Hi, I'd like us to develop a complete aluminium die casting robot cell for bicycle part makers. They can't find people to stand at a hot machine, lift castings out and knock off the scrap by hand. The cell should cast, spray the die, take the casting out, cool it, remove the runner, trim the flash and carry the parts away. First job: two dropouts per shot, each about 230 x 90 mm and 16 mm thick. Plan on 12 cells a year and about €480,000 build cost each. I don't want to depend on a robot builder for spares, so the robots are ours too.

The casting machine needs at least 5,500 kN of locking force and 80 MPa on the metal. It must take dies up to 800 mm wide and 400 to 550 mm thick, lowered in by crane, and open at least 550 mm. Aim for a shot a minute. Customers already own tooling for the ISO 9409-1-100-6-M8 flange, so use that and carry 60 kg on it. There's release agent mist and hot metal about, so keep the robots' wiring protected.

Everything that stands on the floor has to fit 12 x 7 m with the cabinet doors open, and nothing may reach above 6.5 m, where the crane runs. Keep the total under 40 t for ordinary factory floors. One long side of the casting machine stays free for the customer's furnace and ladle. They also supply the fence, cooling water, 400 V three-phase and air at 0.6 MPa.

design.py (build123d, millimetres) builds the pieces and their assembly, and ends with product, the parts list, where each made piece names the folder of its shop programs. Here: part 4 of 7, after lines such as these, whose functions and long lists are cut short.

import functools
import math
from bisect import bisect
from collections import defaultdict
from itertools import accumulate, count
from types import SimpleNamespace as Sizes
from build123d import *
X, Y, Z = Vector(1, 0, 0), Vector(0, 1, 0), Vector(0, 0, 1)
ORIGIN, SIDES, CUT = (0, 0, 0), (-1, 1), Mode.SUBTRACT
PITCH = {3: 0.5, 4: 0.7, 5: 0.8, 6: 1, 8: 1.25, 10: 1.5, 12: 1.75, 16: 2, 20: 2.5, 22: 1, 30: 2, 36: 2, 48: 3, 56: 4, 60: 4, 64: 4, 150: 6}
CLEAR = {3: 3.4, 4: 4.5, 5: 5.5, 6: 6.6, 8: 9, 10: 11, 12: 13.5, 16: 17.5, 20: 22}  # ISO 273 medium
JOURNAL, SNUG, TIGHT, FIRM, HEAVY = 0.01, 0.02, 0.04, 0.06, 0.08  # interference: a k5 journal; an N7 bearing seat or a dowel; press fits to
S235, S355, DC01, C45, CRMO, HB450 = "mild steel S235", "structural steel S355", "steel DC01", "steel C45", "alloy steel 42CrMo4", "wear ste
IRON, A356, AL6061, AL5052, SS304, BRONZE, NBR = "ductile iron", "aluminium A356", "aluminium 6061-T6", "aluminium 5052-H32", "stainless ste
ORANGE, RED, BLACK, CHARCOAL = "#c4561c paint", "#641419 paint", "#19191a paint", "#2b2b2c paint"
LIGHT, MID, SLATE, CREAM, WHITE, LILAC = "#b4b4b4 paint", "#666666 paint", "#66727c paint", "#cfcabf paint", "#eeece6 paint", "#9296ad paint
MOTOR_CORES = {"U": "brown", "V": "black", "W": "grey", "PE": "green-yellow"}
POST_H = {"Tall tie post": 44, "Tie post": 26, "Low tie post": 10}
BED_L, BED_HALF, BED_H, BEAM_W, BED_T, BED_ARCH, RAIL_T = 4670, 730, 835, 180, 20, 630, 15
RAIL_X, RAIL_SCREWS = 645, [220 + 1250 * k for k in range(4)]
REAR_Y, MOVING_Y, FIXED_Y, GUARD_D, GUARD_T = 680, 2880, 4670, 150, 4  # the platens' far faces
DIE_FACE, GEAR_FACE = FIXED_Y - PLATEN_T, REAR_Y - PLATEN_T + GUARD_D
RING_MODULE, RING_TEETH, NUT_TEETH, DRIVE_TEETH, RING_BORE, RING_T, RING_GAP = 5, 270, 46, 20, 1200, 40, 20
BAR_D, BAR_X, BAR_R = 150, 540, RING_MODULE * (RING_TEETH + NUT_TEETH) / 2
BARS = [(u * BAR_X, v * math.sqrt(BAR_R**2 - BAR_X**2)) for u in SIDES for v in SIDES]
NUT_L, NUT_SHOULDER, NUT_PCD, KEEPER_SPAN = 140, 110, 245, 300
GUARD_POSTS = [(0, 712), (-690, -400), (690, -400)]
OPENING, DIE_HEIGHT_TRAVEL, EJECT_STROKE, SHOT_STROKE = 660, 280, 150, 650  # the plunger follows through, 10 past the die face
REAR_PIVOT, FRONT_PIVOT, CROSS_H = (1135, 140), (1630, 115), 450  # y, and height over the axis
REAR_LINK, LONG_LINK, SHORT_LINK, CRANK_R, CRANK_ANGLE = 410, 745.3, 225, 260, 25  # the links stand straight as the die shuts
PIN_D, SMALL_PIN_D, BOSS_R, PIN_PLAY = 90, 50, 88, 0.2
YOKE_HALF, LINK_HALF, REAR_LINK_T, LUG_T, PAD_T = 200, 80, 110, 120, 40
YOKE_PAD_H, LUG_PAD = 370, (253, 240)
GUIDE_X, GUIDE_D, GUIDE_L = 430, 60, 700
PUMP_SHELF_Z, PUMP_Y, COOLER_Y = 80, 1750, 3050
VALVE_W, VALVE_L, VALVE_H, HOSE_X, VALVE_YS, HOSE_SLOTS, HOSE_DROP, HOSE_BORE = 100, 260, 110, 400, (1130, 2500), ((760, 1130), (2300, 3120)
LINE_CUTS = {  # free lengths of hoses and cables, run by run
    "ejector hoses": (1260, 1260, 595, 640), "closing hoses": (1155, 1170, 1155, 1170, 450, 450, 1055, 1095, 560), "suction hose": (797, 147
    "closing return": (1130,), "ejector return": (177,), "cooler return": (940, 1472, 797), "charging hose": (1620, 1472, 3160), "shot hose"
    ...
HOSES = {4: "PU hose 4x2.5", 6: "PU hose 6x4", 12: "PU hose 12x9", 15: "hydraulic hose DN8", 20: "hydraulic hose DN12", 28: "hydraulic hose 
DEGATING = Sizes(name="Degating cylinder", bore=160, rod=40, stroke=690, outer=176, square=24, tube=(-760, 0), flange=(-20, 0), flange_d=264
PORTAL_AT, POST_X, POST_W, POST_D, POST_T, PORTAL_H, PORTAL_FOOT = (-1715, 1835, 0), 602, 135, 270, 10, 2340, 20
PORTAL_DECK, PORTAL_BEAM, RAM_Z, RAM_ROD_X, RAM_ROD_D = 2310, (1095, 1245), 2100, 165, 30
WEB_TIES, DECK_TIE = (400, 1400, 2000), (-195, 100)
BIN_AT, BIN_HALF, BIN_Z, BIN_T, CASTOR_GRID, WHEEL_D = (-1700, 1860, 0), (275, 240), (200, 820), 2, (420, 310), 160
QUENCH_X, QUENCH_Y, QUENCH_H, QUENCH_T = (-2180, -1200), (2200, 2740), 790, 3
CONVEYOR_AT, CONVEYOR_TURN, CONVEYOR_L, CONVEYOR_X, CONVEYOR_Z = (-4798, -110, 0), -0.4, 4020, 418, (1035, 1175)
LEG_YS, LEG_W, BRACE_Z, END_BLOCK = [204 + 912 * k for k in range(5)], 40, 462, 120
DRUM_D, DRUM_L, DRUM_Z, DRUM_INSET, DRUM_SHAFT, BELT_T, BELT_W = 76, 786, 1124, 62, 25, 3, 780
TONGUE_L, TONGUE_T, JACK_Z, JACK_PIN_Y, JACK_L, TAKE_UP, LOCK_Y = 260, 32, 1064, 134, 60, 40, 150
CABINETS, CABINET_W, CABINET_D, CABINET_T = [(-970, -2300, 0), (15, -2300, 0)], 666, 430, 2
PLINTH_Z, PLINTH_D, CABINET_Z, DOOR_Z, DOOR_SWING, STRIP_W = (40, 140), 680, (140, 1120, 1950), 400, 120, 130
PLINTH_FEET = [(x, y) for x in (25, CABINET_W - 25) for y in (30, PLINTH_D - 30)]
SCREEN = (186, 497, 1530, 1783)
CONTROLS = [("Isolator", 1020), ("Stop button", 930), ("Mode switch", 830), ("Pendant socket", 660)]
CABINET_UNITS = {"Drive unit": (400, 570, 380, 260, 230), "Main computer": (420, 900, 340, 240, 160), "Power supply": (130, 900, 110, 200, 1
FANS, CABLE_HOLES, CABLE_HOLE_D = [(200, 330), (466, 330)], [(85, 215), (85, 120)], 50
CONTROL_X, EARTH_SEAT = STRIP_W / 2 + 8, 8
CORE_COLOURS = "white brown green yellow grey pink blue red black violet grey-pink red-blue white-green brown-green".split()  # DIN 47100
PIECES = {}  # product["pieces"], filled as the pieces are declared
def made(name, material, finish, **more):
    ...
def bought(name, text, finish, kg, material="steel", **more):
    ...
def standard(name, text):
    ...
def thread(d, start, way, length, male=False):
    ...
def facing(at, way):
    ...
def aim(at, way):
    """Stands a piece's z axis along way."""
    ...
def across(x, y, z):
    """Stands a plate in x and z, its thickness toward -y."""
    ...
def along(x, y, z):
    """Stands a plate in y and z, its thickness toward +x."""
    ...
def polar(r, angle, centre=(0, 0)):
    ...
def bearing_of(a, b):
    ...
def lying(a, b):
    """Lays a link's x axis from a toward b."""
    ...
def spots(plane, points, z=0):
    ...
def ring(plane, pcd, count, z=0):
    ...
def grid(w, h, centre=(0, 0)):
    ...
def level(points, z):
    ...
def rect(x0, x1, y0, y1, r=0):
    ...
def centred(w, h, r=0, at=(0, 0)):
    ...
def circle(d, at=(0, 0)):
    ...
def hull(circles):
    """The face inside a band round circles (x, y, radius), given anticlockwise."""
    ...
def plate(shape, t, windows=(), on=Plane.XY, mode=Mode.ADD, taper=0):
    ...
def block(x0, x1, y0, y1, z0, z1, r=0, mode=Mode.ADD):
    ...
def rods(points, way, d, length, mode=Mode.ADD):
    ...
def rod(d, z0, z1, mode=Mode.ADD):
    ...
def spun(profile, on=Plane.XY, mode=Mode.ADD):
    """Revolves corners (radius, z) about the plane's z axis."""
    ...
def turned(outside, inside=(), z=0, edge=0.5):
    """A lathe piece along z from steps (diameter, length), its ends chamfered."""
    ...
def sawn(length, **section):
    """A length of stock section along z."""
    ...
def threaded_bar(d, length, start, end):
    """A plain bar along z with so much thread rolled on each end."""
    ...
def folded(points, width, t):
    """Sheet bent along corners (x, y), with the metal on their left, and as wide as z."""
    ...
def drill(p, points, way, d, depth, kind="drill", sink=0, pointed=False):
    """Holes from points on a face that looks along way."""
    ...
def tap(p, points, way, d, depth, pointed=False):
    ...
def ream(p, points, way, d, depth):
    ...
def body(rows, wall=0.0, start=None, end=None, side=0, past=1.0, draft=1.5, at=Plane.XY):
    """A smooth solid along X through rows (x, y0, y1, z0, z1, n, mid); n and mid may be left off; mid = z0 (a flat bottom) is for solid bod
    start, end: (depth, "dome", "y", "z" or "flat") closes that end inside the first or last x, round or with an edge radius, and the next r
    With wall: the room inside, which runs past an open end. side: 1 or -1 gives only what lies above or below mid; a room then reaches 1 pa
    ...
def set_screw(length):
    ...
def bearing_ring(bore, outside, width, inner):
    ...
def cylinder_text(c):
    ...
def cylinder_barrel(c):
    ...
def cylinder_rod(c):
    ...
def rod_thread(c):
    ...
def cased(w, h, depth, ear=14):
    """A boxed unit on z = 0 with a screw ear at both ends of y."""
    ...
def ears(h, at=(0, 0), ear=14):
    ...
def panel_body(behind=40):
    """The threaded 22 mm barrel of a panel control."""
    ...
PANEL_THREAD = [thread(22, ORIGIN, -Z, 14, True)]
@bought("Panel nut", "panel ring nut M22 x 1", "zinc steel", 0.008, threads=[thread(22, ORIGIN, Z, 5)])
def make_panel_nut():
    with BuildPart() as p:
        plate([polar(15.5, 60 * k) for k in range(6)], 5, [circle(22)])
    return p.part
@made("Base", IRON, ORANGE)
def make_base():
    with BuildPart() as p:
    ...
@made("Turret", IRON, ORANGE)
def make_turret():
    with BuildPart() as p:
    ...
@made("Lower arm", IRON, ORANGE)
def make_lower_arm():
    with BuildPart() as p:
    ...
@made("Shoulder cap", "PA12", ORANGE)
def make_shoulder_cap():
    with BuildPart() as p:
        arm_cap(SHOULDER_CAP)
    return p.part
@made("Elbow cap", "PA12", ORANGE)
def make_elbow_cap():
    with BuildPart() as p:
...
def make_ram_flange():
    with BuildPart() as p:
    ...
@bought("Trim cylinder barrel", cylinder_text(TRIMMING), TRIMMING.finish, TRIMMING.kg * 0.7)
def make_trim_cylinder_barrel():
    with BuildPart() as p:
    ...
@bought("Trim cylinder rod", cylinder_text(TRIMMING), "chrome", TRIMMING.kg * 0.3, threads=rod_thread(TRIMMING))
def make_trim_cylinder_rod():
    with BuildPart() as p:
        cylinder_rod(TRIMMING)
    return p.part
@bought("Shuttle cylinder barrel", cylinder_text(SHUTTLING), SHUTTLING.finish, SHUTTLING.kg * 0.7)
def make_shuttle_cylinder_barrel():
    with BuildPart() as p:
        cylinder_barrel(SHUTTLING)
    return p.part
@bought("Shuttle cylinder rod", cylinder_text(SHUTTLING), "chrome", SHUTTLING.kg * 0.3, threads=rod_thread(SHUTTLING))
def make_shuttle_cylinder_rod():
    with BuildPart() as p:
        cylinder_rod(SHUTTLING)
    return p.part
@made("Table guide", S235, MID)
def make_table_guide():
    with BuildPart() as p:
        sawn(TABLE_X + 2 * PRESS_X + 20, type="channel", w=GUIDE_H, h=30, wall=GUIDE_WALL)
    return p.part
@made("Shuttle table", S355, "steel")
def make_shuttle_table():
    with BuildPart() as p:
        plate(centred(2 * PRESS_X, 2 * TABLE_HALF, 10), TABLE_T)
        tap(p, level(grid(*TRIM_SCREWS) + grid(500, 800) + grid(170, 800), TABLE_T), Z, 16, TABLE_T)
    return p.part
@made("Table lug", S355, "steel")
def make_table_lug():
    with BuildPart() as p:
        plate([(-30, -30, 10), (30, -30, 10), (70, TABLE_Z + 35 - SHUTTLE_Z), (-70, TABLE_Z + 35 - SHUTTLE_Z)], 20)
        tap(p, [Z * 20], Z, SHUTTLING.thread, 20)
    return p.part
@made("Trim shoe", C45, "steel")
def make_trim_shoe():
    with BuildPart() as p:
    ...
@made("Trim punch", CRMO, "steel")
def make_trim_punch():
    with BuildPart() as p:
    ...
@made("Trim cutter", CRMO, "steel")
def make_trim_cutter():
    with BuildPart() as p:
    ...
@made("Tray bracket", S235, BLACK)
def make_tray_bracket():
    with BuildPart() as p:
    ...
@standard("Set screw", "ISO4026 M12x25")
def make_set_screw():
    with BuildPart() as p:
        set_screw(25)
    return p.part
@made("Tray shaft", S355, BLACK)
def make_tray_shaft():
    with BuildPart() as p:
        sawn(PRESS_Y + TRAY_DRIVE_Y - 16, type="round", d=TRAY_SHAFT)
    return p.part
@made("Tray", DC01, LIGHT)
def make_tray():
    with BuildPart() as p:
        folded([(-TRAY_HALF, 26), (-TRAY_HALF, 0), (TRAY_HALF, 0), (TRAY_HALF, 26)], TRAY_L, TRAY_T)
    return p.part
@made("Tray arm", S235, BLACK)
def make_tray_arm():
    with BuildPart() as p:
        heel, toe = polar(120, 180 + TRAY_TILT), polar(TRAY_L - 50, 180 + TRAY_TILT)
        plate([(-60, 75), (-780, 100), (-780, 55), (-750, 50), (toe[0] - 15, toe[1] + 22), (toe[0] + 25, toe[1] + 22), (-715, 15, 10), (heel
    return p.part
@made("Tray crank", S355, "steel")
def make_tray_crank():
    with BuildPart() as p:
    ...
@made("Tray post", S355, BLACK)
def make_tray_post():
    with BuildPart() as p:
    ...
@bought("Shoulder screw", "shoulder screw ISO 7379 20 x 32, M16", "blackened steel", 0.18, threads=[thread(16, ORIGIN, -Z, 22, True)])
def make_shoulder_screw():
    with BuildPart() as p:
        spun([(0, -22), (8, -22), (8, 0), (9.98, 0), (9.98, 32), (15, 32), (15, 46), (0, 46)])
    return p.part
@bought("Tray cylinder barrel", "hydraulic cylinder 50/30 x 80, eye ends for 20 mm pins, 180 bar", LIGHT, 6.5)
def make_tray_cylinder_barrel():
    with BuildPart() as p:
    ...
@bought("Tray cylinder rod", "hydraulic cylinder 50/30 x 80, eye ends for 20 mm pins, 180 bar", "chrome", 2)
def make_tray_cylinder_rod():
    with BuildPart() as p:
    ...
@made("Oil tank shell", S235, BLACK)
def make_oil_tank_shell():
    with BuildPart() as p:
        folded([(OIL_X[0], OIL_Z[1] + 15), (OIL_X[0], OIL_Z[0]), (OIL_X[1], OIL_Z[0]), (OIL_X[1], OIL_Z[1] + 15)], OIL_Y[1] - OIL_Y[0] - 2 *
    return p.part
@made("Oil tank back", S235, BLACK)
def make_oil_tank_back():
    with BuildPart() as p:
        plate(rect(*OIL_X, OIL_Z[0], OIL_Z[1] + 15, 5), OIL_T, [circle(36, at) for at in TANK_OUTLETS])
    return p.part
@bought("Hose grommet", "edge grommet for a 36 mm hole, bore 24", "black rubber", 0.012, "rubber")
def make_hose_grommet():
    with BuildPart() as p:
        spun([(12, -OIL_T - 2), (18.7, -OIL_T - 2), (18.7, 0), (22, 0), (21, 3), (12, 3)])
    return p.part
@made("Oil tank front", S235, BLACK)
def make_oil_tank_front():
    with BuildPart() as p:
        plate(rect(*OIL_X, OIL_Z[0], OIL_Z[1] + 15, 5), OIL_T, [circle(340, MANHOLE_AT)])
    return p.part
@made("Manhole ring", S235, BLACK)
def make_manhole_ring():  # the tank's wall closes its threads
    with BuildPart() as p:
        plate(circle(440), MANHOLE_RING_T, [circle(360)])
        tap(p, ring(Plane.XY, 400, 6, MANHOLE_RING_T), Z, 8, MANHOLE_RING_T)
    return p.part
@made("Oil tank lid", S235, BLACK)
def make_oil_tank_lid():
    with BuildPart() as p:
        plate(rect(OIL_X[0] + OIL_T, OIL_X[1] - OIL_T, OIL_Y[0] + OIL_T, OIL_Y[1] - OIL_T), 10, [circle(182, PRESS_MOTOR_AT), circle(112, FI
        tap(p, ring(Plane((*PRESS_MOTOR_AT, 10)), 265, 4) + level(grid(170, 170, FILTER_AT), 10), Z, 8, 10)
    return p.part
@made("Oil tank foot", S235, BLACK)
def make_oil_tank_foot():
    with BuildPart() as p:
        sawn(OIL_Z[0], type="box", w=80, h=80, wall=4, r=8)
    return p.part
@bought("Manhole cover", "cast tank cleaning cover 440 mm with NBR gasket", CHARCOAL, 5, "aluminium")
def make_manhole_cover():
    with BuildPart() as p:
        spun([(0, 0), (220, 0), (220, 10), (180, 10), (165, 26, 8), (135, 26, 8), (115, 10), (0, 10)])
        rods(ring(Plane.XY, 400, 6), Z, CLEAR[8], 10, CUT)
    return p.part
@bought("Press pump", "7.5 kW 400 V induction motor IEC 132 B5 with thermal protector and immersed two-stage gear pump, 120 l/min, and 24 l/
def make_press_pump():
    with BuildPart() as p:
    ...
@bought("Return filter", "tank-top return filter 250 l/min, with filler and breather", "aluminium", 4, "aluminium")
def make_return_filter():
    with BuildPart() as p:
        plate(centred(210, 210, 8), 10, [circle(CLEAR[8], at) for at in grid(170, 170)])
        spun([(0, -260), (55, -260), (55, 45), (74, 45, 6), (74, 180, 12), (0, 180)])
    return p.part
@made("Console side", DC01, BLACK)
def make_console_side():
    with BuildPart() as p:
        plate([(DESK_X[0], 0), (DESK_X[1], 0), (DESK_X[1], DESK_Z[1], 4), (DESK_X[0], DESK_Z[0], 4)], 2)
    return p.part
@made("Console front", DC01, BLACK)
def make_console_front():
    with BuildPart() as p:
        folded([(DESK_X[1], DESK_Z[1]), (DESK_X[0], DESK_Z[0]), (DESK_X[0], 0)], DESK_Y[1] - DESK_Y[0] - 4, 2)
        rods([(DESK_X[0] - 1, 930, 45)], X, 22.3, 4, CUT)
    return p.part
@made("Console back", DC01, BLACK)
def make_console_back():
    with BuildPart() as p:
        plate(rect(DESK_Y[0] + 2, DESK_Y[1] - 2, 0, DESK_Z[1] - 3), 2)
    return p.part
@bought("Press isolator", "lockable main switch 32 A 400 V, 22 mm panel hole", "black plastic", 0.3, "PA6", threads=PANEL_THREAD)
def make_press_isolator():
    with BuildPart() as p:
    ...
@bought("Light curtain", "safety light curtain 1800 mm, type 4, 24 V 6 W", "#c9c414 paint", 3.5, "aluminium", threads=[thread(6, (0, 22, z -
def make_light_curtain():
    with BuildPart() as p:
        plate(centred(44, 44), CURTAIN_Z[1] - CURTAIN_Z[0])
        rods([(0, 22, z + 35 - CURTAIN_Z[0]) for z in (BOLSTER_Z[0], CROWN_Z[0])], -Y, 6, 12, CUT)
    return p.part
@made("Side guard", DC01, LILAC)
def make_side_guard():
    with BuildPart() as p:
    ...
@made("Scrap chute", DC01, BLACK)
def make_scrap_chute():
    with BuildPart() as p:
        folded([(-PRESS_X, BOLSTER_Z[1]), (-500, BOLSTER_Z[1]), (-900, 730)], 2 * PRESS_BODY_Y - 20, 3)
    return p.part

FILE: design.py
# ======== Degating portal, bin and quench tank ========

POST_L, BEAM_L = PORTAL_H - PORTAL_FOOT, 2 * POST_X - POST_T
RAM_SEAT = facing((0, 0, PORTAL_DECK), -Z)


@made("Portal foot", S235, BLACK)
def make_portal_foot():
    with BuildPart() as p:
        plate(centred(POST_W, 600, 10), PORTAL_FOOT, [circle(24, (42, s * 265)) for s in SIDES])
    return p.part


@made("Post web", S235, BLACK)
def make_post_web():
    with BuildPart() as p:
        sawn(POST_L, type="rect", w=POST_T, h=POST_D - 2 * POST_T)  # IPE 270 welded from flats
        tap(p, [(POST_T / 2, 0, z) for z in WEB_TIES], X, 8, POST_T)
    return p.part


@made("Post flange", S235, BLACK)
def make_post_flange():
    with BuildPart() as p:
        sawn(POST_L, type="rect", w=POST_W, h=POST_T)
    return p.part


@made("Post gusset", S235, BLACK)
def make_post_gusset():
    with BuildPart() as p:
        plate([(0, 0), (120, 0), (120, 12), (12, 240), (0, 240)], POST_T)
    return p.part


@made("Post cap", S235, BLACK)
def make_post_cap():
    with BuildPart() as p:
        plate(centred(POST_W, POST_D), POST_T)
    return p.part


@made("Portal channel", S235, BLACK)
def make_portal_channel():
    with BuildPart() as p:
        sawn(2 * POST_X + POST_W, type="channel", w=120, h=55, wall=8)
    return p.part


@made("Portal beam", S235, BLACK)
def make_portal_beam():
    with BuildPart() as p:
        sawn(BEAM_L, type="box", w=50, h=PORTAL_BEAM[1] - PORTAL_BEAM[0], wall=5, r=8)
    return p.part


@made("Degating anvil", HB450, LIGHT)
def make_degating_anvil():
    with BuildPart() as p:
        plate(centred(300, 240, 10), 25, [centred(110, 130, 20)])
    return p.part


@made("Cylinder deck", S235, BLACK)
def make_cylinder_deck():
    with BuildPart() as p:
        plate(centred(440, POST_D), 25, [circle(60)])
        ream(p, [(s * RAM_ROD_X, 0, 25) for s in SIDES], Z, 40, 25)
        tap(p, ring(Plane.XY, DEGATING.pcd, 4, 25) + [(*DECK_TIE, 25)], Z, DEGATING.screw, 25)
    return p.part


@made("Guide bush", BRONZE, "bronze")
def make_guide_bush():
    with BuildPart() as p:
        turned([(50, 45), (40 + HEAVY, 25)], [(RAM_ROD_D + PIN_PLAY, 70)], z=-45, edge=1)
    return p.part


@made("Ram rod", C45, "chrome", threads=[thread(RAM_ROD_D, ORIGIN, Z, 42, True)])
def make_ram_rod():
    with BuildPart() as p:
        threaded_bar(RAM_ROD_D, 930, 42, 0)
    return p.part


@bought("Ram rod nut", "thin hexagon lock nut M30 x 2, ISO 8675", "zinc steel", 0.11, threads=[thread(RAM_ROD_D, ORIGIN, Z, 15)])
def make_ram_rod_nut():
    with BuildPart() as p:
        plate([polar(26.5, 60 * k) for k in range(6)], 15, [circle(RAM_ROD_D)])
    return p.part


@made("Ram plate", S235, LIGHT)
def make_ram_plate():
    with BuildPart() as p:
        plate(centred(520, 200, 10), 20)
        tap(p, [Z * 20], Z, DEGATING.thread, 20)
        tap(p, [(s * RAM_ROD_X, 0, 20) for s in SIDES], Z, RAM_ROD_D, 20)
    return p.part


@made("Degating blade", HB450, LIGHT)
def make_degating_blade():  # blunt: it breaks the runner off at its gates
    with BuildPart() as p:
        plate([(-240, 0), (-240, -70, 10), (-120, -100, 10), (-45, -100), (-30, -150, 5), (30, -150, 5), (45, -100), (120, -100, 10), (240, -70, 10), (240, 0)], 20)
    return p.part


@bought("Degating cylinder barrel", cylinder_text(DEGATING), DEGATING.finish, DEGATING.kg * 0.7, "aluminium")
def make_degating_cylinder_barrel():
    with BuildPart() as p:
        cylinder_barrel(DEGATING)
        add([Rot(0, 0, 90 * k) * Solid.make_box(10, 14, 620, Plane((DEGATING.outer / 2 - 6, v - 7, -700))) for k in range(4) for v in (-34, 34)], mode=CUT)
    return p.part


@bought("Degating cylinder rod", cylinder_text(DEGATING), "chrome", DEGATING.kg * 0.3, threads=rod_thread(DEGATING))
def make_degating_cylinder_rod():
    with BuildPart() as p:
        cylinder_rod(DEGATING)
    return p.part


@made("Bin floor", SS304, "stainless steel")
def make_bin_floor():
    with BuildPart() as p:
        plate(centred(2 * BIN_HALF[0], 2 * BIN_HALF[1], 4), BIN_T, [circle(12.5, at) for at in grid(*CASTOR_GRID)])
    return p.part


@made("Bin corner", SS304, "stainless steel", inside=BLACK)
def make_bin_corner():
    with BuildPart() as p:
        x, y = BIN_HALF
        folded([(-x, y - BIN_T), (-x, -y), (x, -y)], BIN_Z[1] - BIN_Z[0] - BIN_T, BIN_T)
    return p.part


@made("Bin brace", SS304, "stainless steel")
def make_bin_brace():
    with BuildPart() as p:
        plate([(-120, BIN_Z[0]), (BIN_HALF[1] - 5, BIN_Z[0]), (BIN_HALF[1] - 5, BIN_Z[1] - 10), (170, BIN_Z[1] - 10), (170, 600)], BIN_T)
    return p.part


@bought("Castor fork", "castor 160 mm with M12 stem, polyurethane wheel, 200 kg", "zinc steel", 0.9, threads=[thread(12, Z * BIN_Z[0], Z, 20, True)])
def make_castor_fork():
    with BuildPart() as p:
        plate([(-40, BIN_Z[0]), (-18, WHEEL_D / 2 - 18, 12), (18, WHEEL_D / 2 - 18, 12), (40, BIN_Z[0])], 56, on=Plane.XZ.offset(-28))
        block(-50, 50, -23, 23, 0, BIN_Z[0] - 22, mode=CUT)
        rods([(0, -30, WHEEL_D / 2)], Y, 16, 60)
        rod(12, BIN_Z[0], BIN_Z[0] + 20)
    return p.part


@bought("Castor wheel", "castor 160 mm with M12 stem, polyurethane wheel, 200 kg", "#c06014 plastic", 0.9, "PA6")
def make_castor_wheel():
    with BuildPart() as p:
        spun([(8.1, -22), (WHEEL_D / 2, -22, 12), (WHEEL_D / 2, 22, 12), (8.1, 22)], facing((0, 0, WHEEL_D / 2), Y))
    return p.part


@standard("Nut M12", "ISO4032 M12")
def make_nut_m12():
    with BuildPart() as p:
        plate([polar(18 / math.sqrt(3), 60 * k) for k in range(6)], 10.8, [circle(12)])
    return p.part


@made("Quench shell", SS304, "#505052 paint", inside=BLACK)
def make_quench_shell():
    with BuildPart() as p:
        folded([(QUENCH_X[0], QUENCH_H), (QUENCH_X[0], 0), (QUENCH_X[1], 0), (QUENCH_X[1], QUENCH_H)], QUENCH_Y[1] - QUENCH_Y[0] - 2 * QUENCH_T, QUENCH_T)
    return p.part


@made("Quench end", SS304, BLACK)
def make_quench_end():
    with BuildPart() as p:
        plate(rect(*QUENCH_X, 0, QUENCH_H, 5), QUENCH_T)
    return p.part


# ======== Conveyor ========

RAIL_H, CROSS_L = CONVEYOR_Z[1] - CONVEYOR_Z[0], 2 * CONVEYOR_X - LEG_W


@made("Conveyor rail", S235, CHARCOAL)
def make_conveyor_rail():
    with BuildPart() as p:
        sawn(CONVEYOR_L - 2 * END_BLOCK, type="box", w=LEG_W, h=RAIL_H, wall=3, r=5)
        ream(p, [(LEG_W / 2, sum(CONVEYOR_Z) / 2 - JACK_Z, JACK_PIN_Y - END_BLOCK)], X, 12 - SNUG, LEG_W)
        drill(p, [(0, RAIL_H / 2, LOCK_Y - END_BLOCK)], Y, CLEAR[12], 3)
    return p.part


@made("Conveyor leg", S235, CHARCOAL)
def make_conveyor_leg():
    with BuildPart() as p:
        sawn(CONVEYOR_Z[0], type="box", w=LEG_W, h=80, wall=3, r=5)
    return p.part


@made("Conveyor cross tie", S235, CHARCOAL)
def make_conveyor_cross_tie():
    with BuildPart() as p:
        sawn(CROSS_L, type="box", w=LEG_W, h=80, wall=3, r=5)
    return p.part


@made("Conveyor brace", S235, CHARCOAL)
def make_conveyor_brace():
    with BuildPart() as p:
        sawn(LEG_YS[1] - LEG_YS[0] - 80, type="box", w=30, h=LEG_W, wall=3, r=5)
    return p.part


def drum_block(p):
    plate(rect(-DRUM_INSET, END_BLOCK - DRUM_INSET, CONVEYOR_Z[0] - DRUM_Z, CONVEYOR_Z[1] - DRUM_Z), LEG_W)
    ream(p, [Z * LEG_W], Z, 52 - SNUG, LEG_W)  # bearing 6205


@made("Bearing block", S235, CHARCOAL)
def make_bearing_block():
    with BuildPart() as p:
        drum_block(p)
        tap(p, ring(Plane.XY, 100, 4, LEG_W), Z, 8, LEG_W)
    return p.part


@made("Take-up block", S235, CHARCOAL)
def make_take_up_block():
    with BuildPart() as p:
        drum_block(p)
        tap(p, [(END_BLOCK - DRUM_INSET, JACK_Z - DRUM_Z, LEG_W / 2)], X, 12, 24)
        drill(p, [(-DRUM_INSET, JACK_Z - DRUM_Z, LEG_W / 2)], -X, 20, END_BLOCK - 24, pointed=True)  # for the jack screw that tightens the belt
    return p.part

@made("Take-up tongue", S235, CHARCOAL)
def make_take_up_tongue():
    with BuildPart() as p:
        low, high = CONVEYOR_Z[0] + 4, CONVEYOR_Z[1] - 3.5
        plate([(END_BLOCK, low), (END_BLOCK + TONGUE_L, low, 15), (END_BLOCK + TONGUE_L, high, 15), (END_BLOCK, high)], TONGUE_T, [rect(0, JACK_PIN_Y + TAKE_UP + 6, JACK_Z - 10, JACK_Z + 24, 8)])
    return p.part


@standard("Jack pin", "ISO2338 12x40")
def make_jack_pin():
    with BuildPart() as p:
        spun([(0, 0), (5, 0), (6, 1), (6, LEG_W - 1), (5, LEG_W), (0, LEG_W)])
    return p.part


@standard("Jack screw", "ISO4026 M12x60")
def make_jack_screw():
    with BuildPart() as p:
        set_screw(JACK_L)
    return p.part


@bought("Weld nut", "hexagon weld nut DIN 929 M12", CHARCOAL, 0.014, threads=[thread(12, ORIGIN, Z, 10)])
def make_weld_nut():
    with BuildPart() as p:
        plate([polar(11, 60 * k) for k in range(6)], 10, [circle(12)])
    return p.part


@made("Slider bed", "galvanised steel DX51D", "zinc steel")
def make_slider_bed():
    with BuildPart() as p:
        top = DRUM_Z + DRUM_D / 2 - 0.5
        folded([(CROSS_L / 2, top - 50), (CROSS_L / 2, top), (-CROSS_L / 2, top), (-CROSS_L / 2, top - 50)], (CONVEYOR_L - 2 * END_BLOCK) / 2 - 20, 3)
    return p.part


@made("Drum tube", S235, "steel")
def make_drum_tube():
    with BuildPart() as p:
        sawn(DRUM_L - 8, type="tube", d=DRUM_D, wall=4)
    return p.part


@made("Drum hub", S235, "steel")
def make_drum_hub():
    with BuildPart() as p:
        turned([(DRUM_D - 1, 4), (DRUM_D - 8.5, 30)], [(DRUM_SHAFT - TIGHT, 34)], edge=1)
    return p.part


@made("Drive shaft", C45, "blackened steel")
def make_drive_shaft():
    with BuildPart() as p:
        sawn(2 * CONVEYOR_X + LEG_W + 80, type="round", d=DRUM_SHAFT + JOURNAL)
    return p.part


@made("Idler shaft", C45, "blackened steel")
def make_idler_shaft():
    with BuildPart() as p:
        sawn(2 * CONVEYOR_X + LEG_W, type="round", d=DRUM_SHAFT + JOURNAL)
    return p.part


@bought("Bearing 6205 outer", "sealed ball bearing 6205-2RS, 25 x 52 x 15", "blackened steel", 0.065)
def make_bearing_6205_outer():
    with BuildPart() as p:
        bearing_ring(25, 52, 15, inner=False)
    return p.part


@bought("Bearing 6205 inner", "sealed ball bearing 6205-2RS, 25 x 52 x 15", "blackened steel", 0.065)
def make_bearing_6205_inner():
    with BuildPart() as p:
        bearing_ring(25, 52, 15, inner=True)
    return p.part


@bought("Conveyor belt", "heat-resistant conveyor belt 780 x 3, spliced endless", "#b2b2b2 rubber", 22, "rubber")
def make_conveyor_belt():
    with BuildPart() as p:
        band = lambda t: hull([(DRUM_INSET, 0, DRUM_D / 2 + t), (CONVEYOR_L - DRUM_INSET, 0, DRUM_D / 2 + t)])
        plate(band(BELT_T), BELT_W, [band(0.02)])
    return p.part


@bought("Belt gear motor", "worm gear motor 0.55 kW 400 V with thermal protector, 50 to 1, 80 N m, hollow shaft 25", CHARCOAL, 12, "aluminium")
def make_belt_gear_motor():
    with BuildPart() as p:
        plate(circle(116), 8, [circle(CLEAR[8], tuple(at)) for at in ring(Plane.XY, 100, 4)])
        rod(82, 8, 90)
        block(-26, 26, -110, 0, 20, 90, 5)
        rods([(0, -100, 85)], -Y, 140, 230)
        rod(40.2, 0, 90, CUT)
        rod(70.2, 34.9, 65.1, CUT)
    return p.part


@bought("Belt gear wheel", "worm gear motor 0.55 kW 400 V with thermal protector, 50 to 1, 80 N m, hollow shaft 25", "steel", 1.1)
def make_belt_gear_wheel():
    with BuildPart() as p:
        bore = (DRUM_SHAFT - TIGHT) / 2
        spun([(bore, 2), (20, 2), (20, 35), (35, 35), (35, 65), (20, 65), (20, 88), (bore, 88)])
    return p.part


# ======== Controllers ========

LOWER_H, UPPER_H = (CABINET_Z[k + 1] - CABINET_Z[k] - 2 * CABINET_T for k in (0, 1))
PANEL_Y, PANEL_T, HINGE_AT, HINGE_ZS, HANDLE_AT = CABINET_D - 40, 6, (CABINET_W + 6.5, -CABINET_T), (520, 1000), (STRIP_W + 62, 720)


@made("Plinth", S235, "#4a4a4c paint")
def make_plinth():
    with BuildPart() as p:
        low, high = PLINTH_Z
        folded([(CABINET_W - 50, low), (CABINET_W, low), (CABINET_W, high), (0, high), (0, low), (50, low)], PLINTH_D, 4)
        rods([(x, high + 1, PLINTH_D - y) for x, y in CABLE_HOLES], -Y, CABLE_HOLE_D + 6, 6, CUT)
        tap(p, [(x, low, y) for x, y in PLINTH_FEET], -Y, 10, 4)
    return p.part


@made("Plinth end", S235, "#4a4a4c paint")
def make_plinth_end():
    with BuildPart() as p:
        plate(rect(0, CABINET_W, *PLINTH_Z, 8), 4)
    return p.part


@bought("Levelling foot", "levelling foot 80 mm, M10 x 60", "zinc steel", 0.2, threads=[thread(10, Z * 20, Z, 55, True)])
def make_levelling_foot():
    with BuildPart() as p:
        spun([(0, 0), (40, 0), (40, 6), (12, 20), (5, 20), (5, 75), (0, 75)])
    return p.part


@standard("Nut M10", "ISO4032 M10")
def make_nut_m10():
    with BuildPart() as p:
        plate([polar(16 / math.sqrt(3), 60 * k) for k in range(6)], 8.4, [circle(10)])
    return p.part


@made("Cabinet lid", DC01, CREAM)
def make_cabinet_lid():
    with BuildPart() as p:
        plate(rect(0, CABINET_W, 0, CABINET_D, 4), CABINET_T)
    return p.part


@made("Cabinet deck", DC01, CREAM)
def make_cabinet_deck():
    with BuildPart() as p:
        plate(rect(0, CABINET_W, 0, CABINET_D, 4), CABINET_T, [circle(CABLE_HOLE_D, at) for at in CABLE_HOLES])
    return p.part


@bought("Cabinet grommet", "membrane grommet for a 50 mm hole, bore 40", "black rubber", 0.01, "rubber")
def make_cabinet_grommet():
    with BuildPart() as p:
        spun([(20, -7), (CABLE_HOLE_D / 2 + 0.6, -7), (CABLE_HOLE_D / 2 + 0.6, 0), (29, 0), (28, 3), (20, 3)])
    return p.part


def cabinet_shell(height):
    folded([(CABINET_W, 0), (CABINET_W, CABINET_D), (0, CABINET_D), (0, 0)], height, CABINET_T)


@made("Lower shell", DC01, CREAM)
def make_lower_shell():
    with BuildPart() as p:
        cabinet_shell(LOWER_H)
        block(-1, CABINET_W + 1, 100, 185, 22, 72, mode=CUT)
        for x, z in FANS:
            rods([(x, CABINET_D + 1, z - CABINET_Z[0] - CABINET_T)], -Y, 114, 4, CUT)
            rods([(u, CABINET_D + 1, v - CABINET_Z[0] - CABINET_T) for u, v in grid(105, 105, (x, z))[::3]], -Y, CLEAR[5], 4, CUT)
    return p.part


@made("Upper shell", DC01, CREAM)
def make_upper_shell():
    with BuildPart() as p:
        cabinet_shell(UPPER_H)
    return p.part


@made("Upper front", DC01, CREAM)
def make_upper_front():
    with BuildPart() as p:
        plate(rect(0, CABINET_W, CABINET_Z[1] + 2, CABINET_Z[2], 2), CABINET_T, [rect(SCREEN[0] + 10, SCREEN[1] - 10, SCREEN[2] + 10, SCREEN[3] - 10)])
    return p.part


@bought("Screen", "15 inch touch panel 24 V 25 W, with spring clips", "#4c4c50 plastic", 3.2, "ABS")
def make_screen():
    with BuildPart() as p:
        plate(rect(*SCREEN, 4), 4)
        plate(rect(SCREEN[0] + 10, SCREEN[1] - 10, SCREEN[2] + 10, SCREEN[3] - 10, 2), -55)
        plate(rect(SCREEN[0] + 9.4, SCREEN[1] - 9.4, SCREEN[2] + 90, SCREEN[3] - 90), -6, on=Plane.XY.offset(-CABINET_T - 0.1), taper=6)
    return p.part


@made("Switch strip", DC01, "#55565a paint")
def make_switch_strip():
    with BuildPart() as p:
        plate(rect(0, STRIP_W, DOOR_Z, CABINET_Z[1] - 2, 2), CABINET_T, [circle(22.3, (CONTROL_X, z)) for _, z in CONTROLS])
    return p.part


@made("Cabinet door", DC01, CREAM)
def make_cabinet_door():
    with BuildPart() as p:
        plate(rect(STRIP_W + 3, CABINET_W, DOOR_Z + 3, CABINET_Z[1] - 2, 2), CABINET_T, [circle(22.3, HANDLE_AT)])
    return p.part


@made("Cabinet skirt", DC01, CREAM)
def make_cabinet_skirt():
    with BuildPart() as p:
        folded([(-CABINET_T, 210), (-CABINET_T, 240), (-58, 240), (-58, 372), (-1, DOOR_Z - 3)], CABINET_W, CABINET_T)
    return p.part


@made("Socket panel", DC01, "#1e2228 paint")
def make_socket_panel():
    with BuildPart() as p:
        plate(rect(0, CABINET_W, CABINET_Z[0], 240), CABINET_T)
    return p.part


@made("Duct side", DC01, "#c3c6c4 paint")
def make_duct_side():
    with BuildPart() as p:
        plate([(CABINET_D, CABINET_Z[0]), (650, CABINET_Z[0]), (650, 615), (575, 690), (575, 1105), (CABINET_D, 1105)], CABINET_T, [rect(470, 555, 164, 214)])
    return p.part


@made("Duct back", DC01, "#c3c6c4 paint")
def make_duct_back():
    with BuildPart() as p:
        folded([(650, CABINET_Z[0]), (650, 615), (575, 690), (575, 1105), (CABINET_D, 1105)], CABINET_W - 2 * CABINET_T, CABINET_T)
        add([Solid.make_box(10, 10, 500, Plane((570, 860 + 25 * k, 80))) for k in range(8)], mode=CUT)
    return p.part


@bought("Hinge pin half", "weld-on lift-off hinge 80 x 12 with a stop", CREAM, 0.09)
def make_hinge_pin_half():
    with BuildPart() as p:
        rod(12, -40, 0)
        rod(6, 0, 25)
        block(-6.5, -2.5, 0, 22, -40, 0)
        for reach, height in ((0, 40), (-6.5, 60)):
            plate(rect(-12, 0, -10.5, reach), height, on=Plane.XY.offset(-40).rotated((0, 0, DOOR_SWING)))
    return p.part


@bought("Hinge socket half", "weld-on lift-off hinge 80 x 12 with a stop", CREAM, 0.06)
def make_hinge_socket_half():
    with BuildPart() as p:
        rod(12, 0, 40)
        block(-26, 0, -6.5, 0, 0, 40)
        rod(6.1, 0, 26, CUT)
    return p.part


@bought("Door handle", "swing handle with cam latch, 22 mm panel hole", "#707070 plastic", 0.25, "PA6", threads=PANEL_THREAD)
def make_door_handle():
    with BuildPart() as p:
        panel_body(14)
        plate(centred(40, 225, 10), 14)
        rod(10.1, -14, 14, CUT)
    return p.part


@bought("Door cam", "swing handle with cam latch, 22 mm panel hole", "zinc steel", 0.07)
def make_door_cam():
    with BuildPart() as p:
        rod(10, -17, 14)
        plate(rect(STRIP_W - HANDLE_AT[0] - 14, 10, -9, 9, 4), -3, on=Plane.XY.offset(-14.1))
        block(STRIP_W - HANDLE_AT[0] - 14, STRIP_W - HANDLE_AT[0] - 3, -9, 9, -15, -CABINET_T - 0.1, 4)
    return p.part


@bought("Isolator", "main switch 25 A 400 V, 22 mm panel hole", "#a8323a plastic", 0.2, "PA6", threads=PANEL_THREAD)
def make_isolator():
    with BuildPart() as p:
        panel_body()
        rod(56, 0, 12)
        block(-26, 26, -6, 6, 12, 32, 3)
    return p.part


@bought("Stop button", "emergency stop button 22 mm, 60 mm head, twist release, 2 NC", "#d02a1e plastic", 0.09, "PA6", threads=PANEL_THREAD)
def make_stop_button():
    with BuildPart() as p:
        panel_body()
        spun([(0, 0), (15, 0), (15, 20), (30, 20), (30, 36, 9), (0, 38)])
    return p.part


@bought("Mode switch", "key selector switch 22 mm, 2 positions", "chrome", 0.08, "zinc", threads=PANEL_THREAD)
def make_mode_switch():
    with BuildPart() as p:
        panel_body()
        rod(30, 0, 16)
        block(-1.5, 1.5, -11, 11, 16, 40)
    return p.part


@bought("Pendant socket", "M23 panel socket, 19 poles, with cap", "nickel", 0.1, "brass", threads=PANEL_THREAD)
def make_pendant_socket():
    with BuildPart() as p:
        panel_body(20)
        rod(44, 0, 28)
    return p.part


@made("Mounting plate", S235, CREAM)
def make_mounting_plate():
    with BuildPart() as p:
        plate(rect(CABINET_T, CABINET_W - CABINET_T, 400, 1090), PANEL_T)
        tap(p, [(*at, PANEL_T) for x, z, _, h, _ in CABINET_UNITS.values() for at in ears(h, (x, z))], Z, 5, PANEL_T)
    return p.part


@bought("Earth stud", "weld-on earth stud M6 with toothed washer and lock nut", "copper", 0.012)
def make_earth_stud():
    with BuildPart() as p:
        rod(16, 0, EARTH_SEAT)
        rod(6, 0, EARTH_SEAT + 12)
        plate([polar(5.77, 60 * k) for k in range(6)], 6, on=Plane.XY.offset(EARTH_SEAT + 1.5))
    return p.part


@bought("Drive unit", "six-axis servo drive 400 V, 2 x 30 A, 20 A and 3 x 8 A peak", "aluminium", 14, "aluminium")
def make_drive_unit():
    with BuildPart() as p:
        cased(*CABINET_UNITS["Drive unit"][2:])
    return p.part


@bought("Main computer", "robot main and axis computer with safety board, 24 V 90 W", "zinc steel", 7)
def make_main_computer():
    with BuildPart() as p:
        cased(*CABINET_UNITS["Main computer"][2:])
    return p.part


@bought("Power supply", "power supply 400 V to 24 V 20 A", "aluminium", 1.8, "aluminium")
def make_power_supply():
    with BuildPart() as p:
        cased(*CABINET_UNITS["Power supply"][2:])
    return p.part


@bought("Contactor unit", "two safety contactors 25 A with 20 A circuit breaker, 24 V coils", "grey plastic", 1.5, "PA6")
def make_contactor_unit():
    with BuildPart() as p:
        cased(*CABINET_UNITS["Contactor unit"][2:])
    return p.part


@bought("Cabinet fan", "fan 120 x 38, 24 V 6 W, with finger guard", "black plastic", 0.3, "PBT-GF30", threads=[thread(5, (*at, 0), Z, 14) for at in grid(105, 105)])
def make_cabinet_fan():
    with BuildPart() as p:
        plate(centred(120, 120, 6), 38, [circle(112)])
        rod(48, 0, 36)
        add([Rot(0, 0, 60 * k) * Solid.make_box(37, 3, 30, Plane((21, -1.5, 3))) for k in range(6)])
        rods(level(grid(105, 105), 0), Z, 5, 14, CUT)
    return p.part


# ======== Fitting: every copy with its place, body, joins and step ========

PLACES, BODIES = defaultdict(list), defaultdict(list, frame=[])
ORDER, JOINS, JOINTS, LOOPS, COUPLES, DRIVES, TOOLS, ANCHORED, HARNESSES, FLOWS = ([] for _ in range(10))

class Fitter:
    """Puts copies on one body, in the frame of one station or link."""

    def __init__(self, frame=Location(), body="frame", steps=ORDER):
        self.frame, self.body, self.steps = frame, body, steps

    def point(self, at):
        return tuple(round(v, 4) for v in (self.frame * Pos(Vector(at))).position)

    def way(self, way):
        return tuple(round(v, 7) for v in (self.frame * Pos(Vector(way))).position - self.frame.position)

    def on(self, body=None, at=Location()):
        return Fitter(self.frame * at, body or self.body, self.steps)

    def aside(self):
        """The same frame and body on the bench, for a group."""
        return Fitter(self.frame, self.body, [])

    def copy(self, piece, at=Location(), **joins):
        PLACES[piece].append(self.frame * (at.location if isinstance(at, Plane) else at))
        name = f"{piece}-{len(PLACES[piece])}"
        BODIES[self.body].append(name)
        JOINS.extend([name, other, kind] for kind, others in joins.items() for other in ([others] if isinstance(others, str) else others))
        return name

    def step(self, names, way):
        """way: where the copies come from, a list of moves from their place outward, or a word for what is laid in place."""
        how = {"in_place": way} if isinstance(way, str) else {"path": [self.way(move) for move in way]} if isinstance(way, list) else {"from": self.way(way.normalized()), "travel": round(way.length) if way.length > 2 else 400}
        self.steps.append({"put": list(names), **how})
        return names

    def put(self, piece, at=Location(), way=Z, **joins):
        return self.step([self.copy(piece, at, **joins)], way)[0]

    def several(self, piece, places, way=Z, **joins):
        return self.step([self.copy(piece, at, **joins) for at in places], way)

    def unit(self, parts, at, way):
        """The parts of one bought unit, each (piece, body)."""
        return self.step([self.on(body).copy(piece, at) for piece, body in parts], way)

    def group(self, name, bench, way=Z):
        self.steps.append({"group": name, "steps": bench.steps})
        self.step(["@" + name], way)

    def screws(self, d, length, points, way, standard="ISO4762", out=None):
        """out: the moves from their place outward, or "radial" for screws that come one by one from the side."""
        piece = f"{'Screw' if standard == 'ISO4762' else 'Sunk screw'} M{d}x{length}"
        PIECES[piece] = {"bought": f"{standard} M{d}x{length}", "finish": "blackened steel"}
        if out == "radial":
            middle = sum(points, Vector()) / len(points)
            return [self.put(piece, aim(at, way), [way * 2 * length, (at - middle).normalized() * 250]) for at in points]
        return self.several(piece, [aim(at, way) for at in points], out or way * (length + 150))

    def joint(self, name, kind, at, axis, span=None, **more):
        """A new body of that name, moving on this one."""
        JOINTS.append({"name": name, "type": kind, "on": self.body, "moves": name, "at": self.point(at), "axis": self.way(axis), **({"range": span} if span else {}), **more})
        return self.on(name)

    def cylinder(self, c, seat, rod_body, way, force, speed, screw_length=None, peak=None):
        parts = self.unit([(c.name + " barrel", self.body), (c.name + " rod", rod_body)], seat, way)
        DRIVES.append({"joint": rod_body, "by": parts, "rated": force, "peak": peak or force, "speed": speed})
        if screw_length:
            head = max(c.flange, key=abs)
            self.screws(c.screw, screw_length, ring(seat, c.pcd, c.count, head), seat.z_dir * math.copysign(1, head))
        return parts

    def bushed(self, piece, at, seats, way):
        """A link, with a bush pressed in on the bench at each x of seats."""
        bench = self.on(at=at).aside()
        link = bench.put(piece)
        bench.several(piece + " bush", [Pos(x, 0, 0) for x in seats], press=link)
        self.group(f"bushed {link.lower()}", bench, way)
        return link

    def loop(self, other, at, axis):
        LOOPS.append({"between": [self.body, other.body], "at": self.point(at), "axis": self.way(axis)})

    def port(self, copy, at, out, by="fitting"):
        return {"on": copy, "by": by, "at": self.point(at), "out": self.way(out)}

    def duct(self, x, y):
        """Where a line goes on in the floor duct."""
        return {"by": "open", "at": self.point((x, y, 15)), "out": self.way(Z)}

    def tie(self, copy, at, way):
        return {"tie": copy, "at": self.point(at), "along": self.way(way)}

    def post(self, piece, foot, bundle, way=None):
        """Screws a tie post in; gives the hold for a bundle of that diameter."""
        return self.tie(self.put(piece, foot, way or foot.z_dir * 100), foot.offset(POST_H[piece] + bundle / 2).origin, foot.x_dir)

    def valves(self, piece, seat, *moves):
        """Screws a valve block on; gives a function for its ports."""
        copy = self.put(piece, seat, [seat.z_dir * 130, *moves])
        self.screws(8, 25, spots(seat, ears(VALVE_L), 8), seat.z_dir, out=[seat.z_dir * 160, *moves])
        return lambda at, out: self.on(at=seat.location).port(copy, at, out)


def lay(name, d, starts, way, stops, after=None, branch=None, **cable):
    """Hoses or cables side by side, each from its start to its stop, over the points and holds of the way. branch: a further hold of the first two."""
    ends = {f"{side} {k + 1}": end for side, group in (("in", starts), ("out", stops)) for k, end in enumerate(group)}
    holds, legs, cuts = {}, [[]], iter(LINE_CUTS.get(name, [0] * 20))
    for item in way:
        if isinstance(item, dict):
            holds[f"tie {len(legs)}"] = item
            legs.append([])
        else:
            legs[-1].append(item)
    stations = [list(ends)[:len(starts)], *([hold] for hold in holds), list(ends)[len(starts):]]
    own = lambda points, k: [at for item in points for at in (item[k] if isinstance(item, list) else [item])]
    runs = [[a, next(cuts), *own(points, i + k), b] for before, points, behind in zip(stations, legs, stations[1:]) for i, a in enumerate(before) for k, b in enumerate(behind)]
    if branch:
        holds["branch"] = branch
        for run in runs[-len(stops):][:2]:
            run[0] = "branch"
        runs.append([*stations[-2], next(cuts), "branch"])
    cables = [{"kind": f"{HOSES.get(d)}, black", "finish": "black rubber", "d": d, "from": a, "to": b, **cable} for a, b in zip(stations[0], stations[-1])]
    HARNESSES.append({"name": name, "ends": ends, "holds": holds, "runs": runs, "cables": cables, **({"after": after} if after else {})})


def motor_cable(name, section, d, amps, start, way, stop):
    cores = [[net, str(k), str(k), colour, amps * (net != "PE")] for k, (net, colour) in enumerate(MOTOR_CORES.items(), 1)]
    lay(name, d, [start], way, [stop], kind=f"4x{section} 600 V cable", cores=cores)


def bus_cable(name, amps, start, way, stop):
    """24 V and the field bus, for valves and guards."""
    cores = [[net, str(k + 1), str(k + 1), CORE_COLOURS[k], amps if k < 2 else 0.05] for k, net in enumerate(("+24V", "GND", "CANH", "CANL"))]
    lay(name, 7, [start], way, [stop], kind="4x0.75 screened cable", cores=cores)


def coil(valve, y, width=VALVE_W):
    """The socket on the end of a valve's solenoid."""
    return {**valve((-width / 2 - 80, y, VALVE_H / 2), -X), "by": "M12 4"}


def meshed(teeth, toward, mate_teeth):
    """The turn of a wheel that lies that way from a mate whose first tooth stands on +x."""
    return toward + 180 + 180 / teeth + toward * mate_teeth / teeth


def fit_bed(floor):
    """Gives the pump, the cooler and the two valve blocks."""
    soles = floor.several("Bed sole", [Pos(s * (BED_HALF - BEAM_W / 2), 0, 0) for s in SIDES])
    ANCHORED.extend(soles)
    inner = [floor.put("Bed side", along(x, 0, 0), weld=sole) for x, sole in zip((-BED_INNER - BED_T, BED_INNER), soles)]
    floor.put("Pump shelf", Pos(0, 0, PUMP_SHELF_Z - BED_T), Z * 900, weld=inner)
    floor.several("Bed rib", [across(0, y, 0) for y in (500, 1800, 3300, 4400)], weld=inner)
    outer = [floor.put("Bed side", along(x, 0, 0), X * s, weld=sole) for x, s, sole in zip((-BED_HALF, BED_HALF - BED_T), SIDES, soles)]
    ends = [floor.put("Bed end", across(0, y, 0), Y * s, weld=inner + outer) for y, s in zip((BED_T, BED_L), SIDES)]
    floor.put("Bed deck", Pos(0, 0, BED_UNDER), weld=outer + ends)
    valves = [floor.valves("Valve block", Plane((HOSE_X, y, PUMP_SHELF_Z)), Y * s * 2600) for y, s in zip(VALVE_YS, SIDES)]
    cooler = floor.put("Oil cooler", Pos(300, COOLER_Y, PUMP_SHELF_Z), Y * 2000)
    floor.screws(10, 25, level(ears(500, (300, COOLER_Y)), PUMP_SHELF_Z + 8), Z, out=[Z * 220, Y * 2000])
    pump = floor.put("Pump set", Pos(PUMP_AT.X, PUMP_Y, PUMP_SHELF_Z), -Y * 2600)
    floor.screws(16, 45, level(PUMP_FEET, PUMP_SHELF_Z + 25), Z, out=[Z * 450, -Y * 2100])
    floor.several("Wear rail", [Pos(s * RAIL_X, 0, BED_H) for s in SIDES])
    floor.screws(10, 30, [(s * RAIL_X, y, BED_H + RAIL_T - 0.5) for s in SIDES for y in RAIL_SCREWS], Z, "ISO10642")
    return pump, cooler, valves


def fit_toggles(rear, platen, cross):
    """Both halves are drawn above the axis; the lower one is turned over about it."""
    halves = {"upper": Location(), "lower": Rot(0, 180, 0)}
    bench = platen.aside()
    core = bench.put("Yoke core", along(-LINK_HALF, 0, 0))
    cheeks = [bench.put("Yoke cheek", along(x, 0, 0), X * s, weld=core) for x, s in zip((-YOKE_HALF, LINK_HALF), SIDES)]
    bench.several("Yoke pad", [across(0, YOKE_Y + PAD_T, s * YOKE_PAD_H) for s in SIDES], Y, weld=cheeks + [core])
    platen.group("yoke", bench, [-Y * 60, Z * 1400])
    platen.screws(20, 70, [(x, YOKE_Y, z) for s in SIDES for x, z in grid(*YOKE_GRID, (0, s * YOKE_PAD_H))], -Y)
    bench = cross.aside()
    beam = bench.put("Crosshead beam", across(0, CROSS[0] + CROSS_T / 2, 0))
    arms = {half: bench.on(at=turn).several("Crosshead arm", [along(x, CROSS[0], 0) for x in (-CROSS_HALF - 0.5 - PAD_T, CROSS_HALF + 0.5)], weld=beam) for half, turn in halves.items()}
    bench.several("Crosshead bush", [across(s * GUIDE_X, CROSS[0] + CROSS_T / 2, 0) for s in SIDES], -Y, press=beam)
    rear.several("Guide bar", [aim((s * GUIDE_X, REAR_Y - 50, 0), Y) for s in SIDES], [Y * 60, Z * 900])
    cross.group("crosshead", bench, [Y * 670, Z * 1400])
    for half, turn in halves.items():
        fixed = rear.on(at=turn)
        rocker = fixed.joint(f"{half} rear link", "hinge", (0, *REAR_PIVOT), X)
        strut = rocker.joint(f"{half} long link", "hinge", (0, *KNEE), X)
        short = cross.on(at=turn).joint(f"{half} short link", "hinge", (0, *CROSS), X)
        strut.loop(platen, (0, *FRONT_PIVOT), X)
        short.loop(rocker, (0, *CRANK), X)
        short.bushed("Short link", along(-CROSS_HALF, 0, 0) * lying(CROSS, CRANK), (0, SHORT_LINK), [Z * 200, X * 900])
        cross.on(at=turn).put("Crosshead pin", aim((0, *CROSS), X), X * 900, press=arms[half])
        links = [rocker.bushed("Rear link", along(x, 0, 0) * lying(REAR_PIVOT, KNEE), (0,), X * s * 800) for s, x in zip(SIDES, (-LINK_X[1], LINK_X[0]))]
        rocker.put("Crank pin", aim((0, *CRANK), X), X * 900, press=links)
        for s, side in zip(SIDES, ("left", "right")):
            bench = fixed.aside()
            pad = bench.put("Lug pad", across(s * LUG_PAD[0], REAR_Y + PAD_T, LUG_PAD[1]))
            lug = bench.put("Toggle lug", along(s * LUG_PAD[0] - LUG_T / 2, 0, 0), Y, weld=pad)
            fixed.group(f"{half} {side} lug", bench, [Y * 5, X * s * 800])
            fixed.screws(20, 70, [(x, REAR_Y + PAD_T, z) for x, z in grid(*LUG_GRID, (s * LUG_PAD[0], LUG_PAD[1]))], Y, out=[Y * 75, Z * 400, X * s * 900])
            fixed.put("Lug pin", aim((s * (LINK_X[0] + 1), *REAR_PIVOT), X * s), X * s * 700, press=lug)
        strut.bushed("Long link", along(1 - LINK_HALF, 0, 0) * lying(KNEE, FRONT_PIVOT), (0, LONG_LINK), [-Y * 30 + Z * 260, X * 900])
        rocker.put("Toggle pin", aim((0, *KNEE), X), X * 1000, press=links)
        platen.on(at=turn).put("Toggle pin", aim((0, *FRONT_PIVOT), X), X * 1000, press=cheeks)


def fit_die_height(rear, bars):
    face = rear.on(at=across(0, GEAR_FACE, 0))
    turns = DIE_HEIGHT_TRAVEL / PITCH[BAR_D] * 360 * NUT_TEETH / DRIVE_TEETH
    rotor = face.joint("die height motor", "hinge", RING_DRIVE.origin, -Z, (0, turns))
    wheel = face.joint("ring gear", "hinge", ORIGIN, -Z)
    motor = face.unit([("Die height motor", face.body), ("Die height rotor", rotor.body)], RING_DRIVE, Z)
    face.screws(8, 25, ring(RING_DRIVE, 140, 4, 10), Z)
    toward = bearing_of((0, 0), tuple(RING_DRIVE.origin))
    pinion = rotor.put("Ring pinion", RING_DRIVE.location * Pos(0, 0, RING_GAP) * Rot(0, 0, meshed(DRIVE_TEETH, toward, RING_TEETH)), press=motor[1])
    face.several("Ring washer", [Pos(*at) for at in ROLLERS])
    gear = wheel.put("Ring gear", Pos(0, 0, RING_GAP))
    face.several("Ring roller", [Pos(*at) for at in ROLLERS])
    COUPLES.append({"follows": wheel.body, "drive": rotor.body, "ratio": -DRIVE_TEETH / RING_TEETH, "between": [gear, pinion]})
    for k, at in enumerate(BARS):
        spinner = face.joint(f"gear nut {k + 1}", "hinge", at, -Z)
        nut = spinner.put("Gear nut", Pos(*at) * Rot(0, 0, meshed(NUT_TEETH, bearing_of((0, 0), at), RING_TEETH)))
        COUPLES.append({"follows": spinner.body, "drive": wheel.body, "ratio": -RING_TEETH / NUT_TEETH, "between": [nut, gear]})
        COUPLES.append({"follows": rear.body, "drive": spinner.body, "ratio": PITCH[BAR_D] / 360, "between": [bars[k], nut]})
        keeper, ends = face.on(at=Pos(*at) * Rot(0, 0, bearing_of((0, 0), at) + 90)), [(s * KEEPER_SPAN / 2, 0) for s in SIDES]
        keeper.several("Keeper spacer", [Pos(*end) for end in ends])
        keeper.put("Nut keeper", Pos(0, 0, NUT_SHOULDER + 0.3))
        keeper.screws(12, 150, level(ends, NUT_SHOULDER + 20.3), Z)
    DRIVES.append({"joint": rotor.body, "by": motor, "rated": 700, "peak": 800, "speed": 300, "brake": True})
    face.several("Guard post", [Pos(*at) for at in GUARD_POSTS])
    return [face.port(motor[0], RING_DRIVE.from_local_coords((s * 20, 0, -260)), -Z) for s in SIDES]
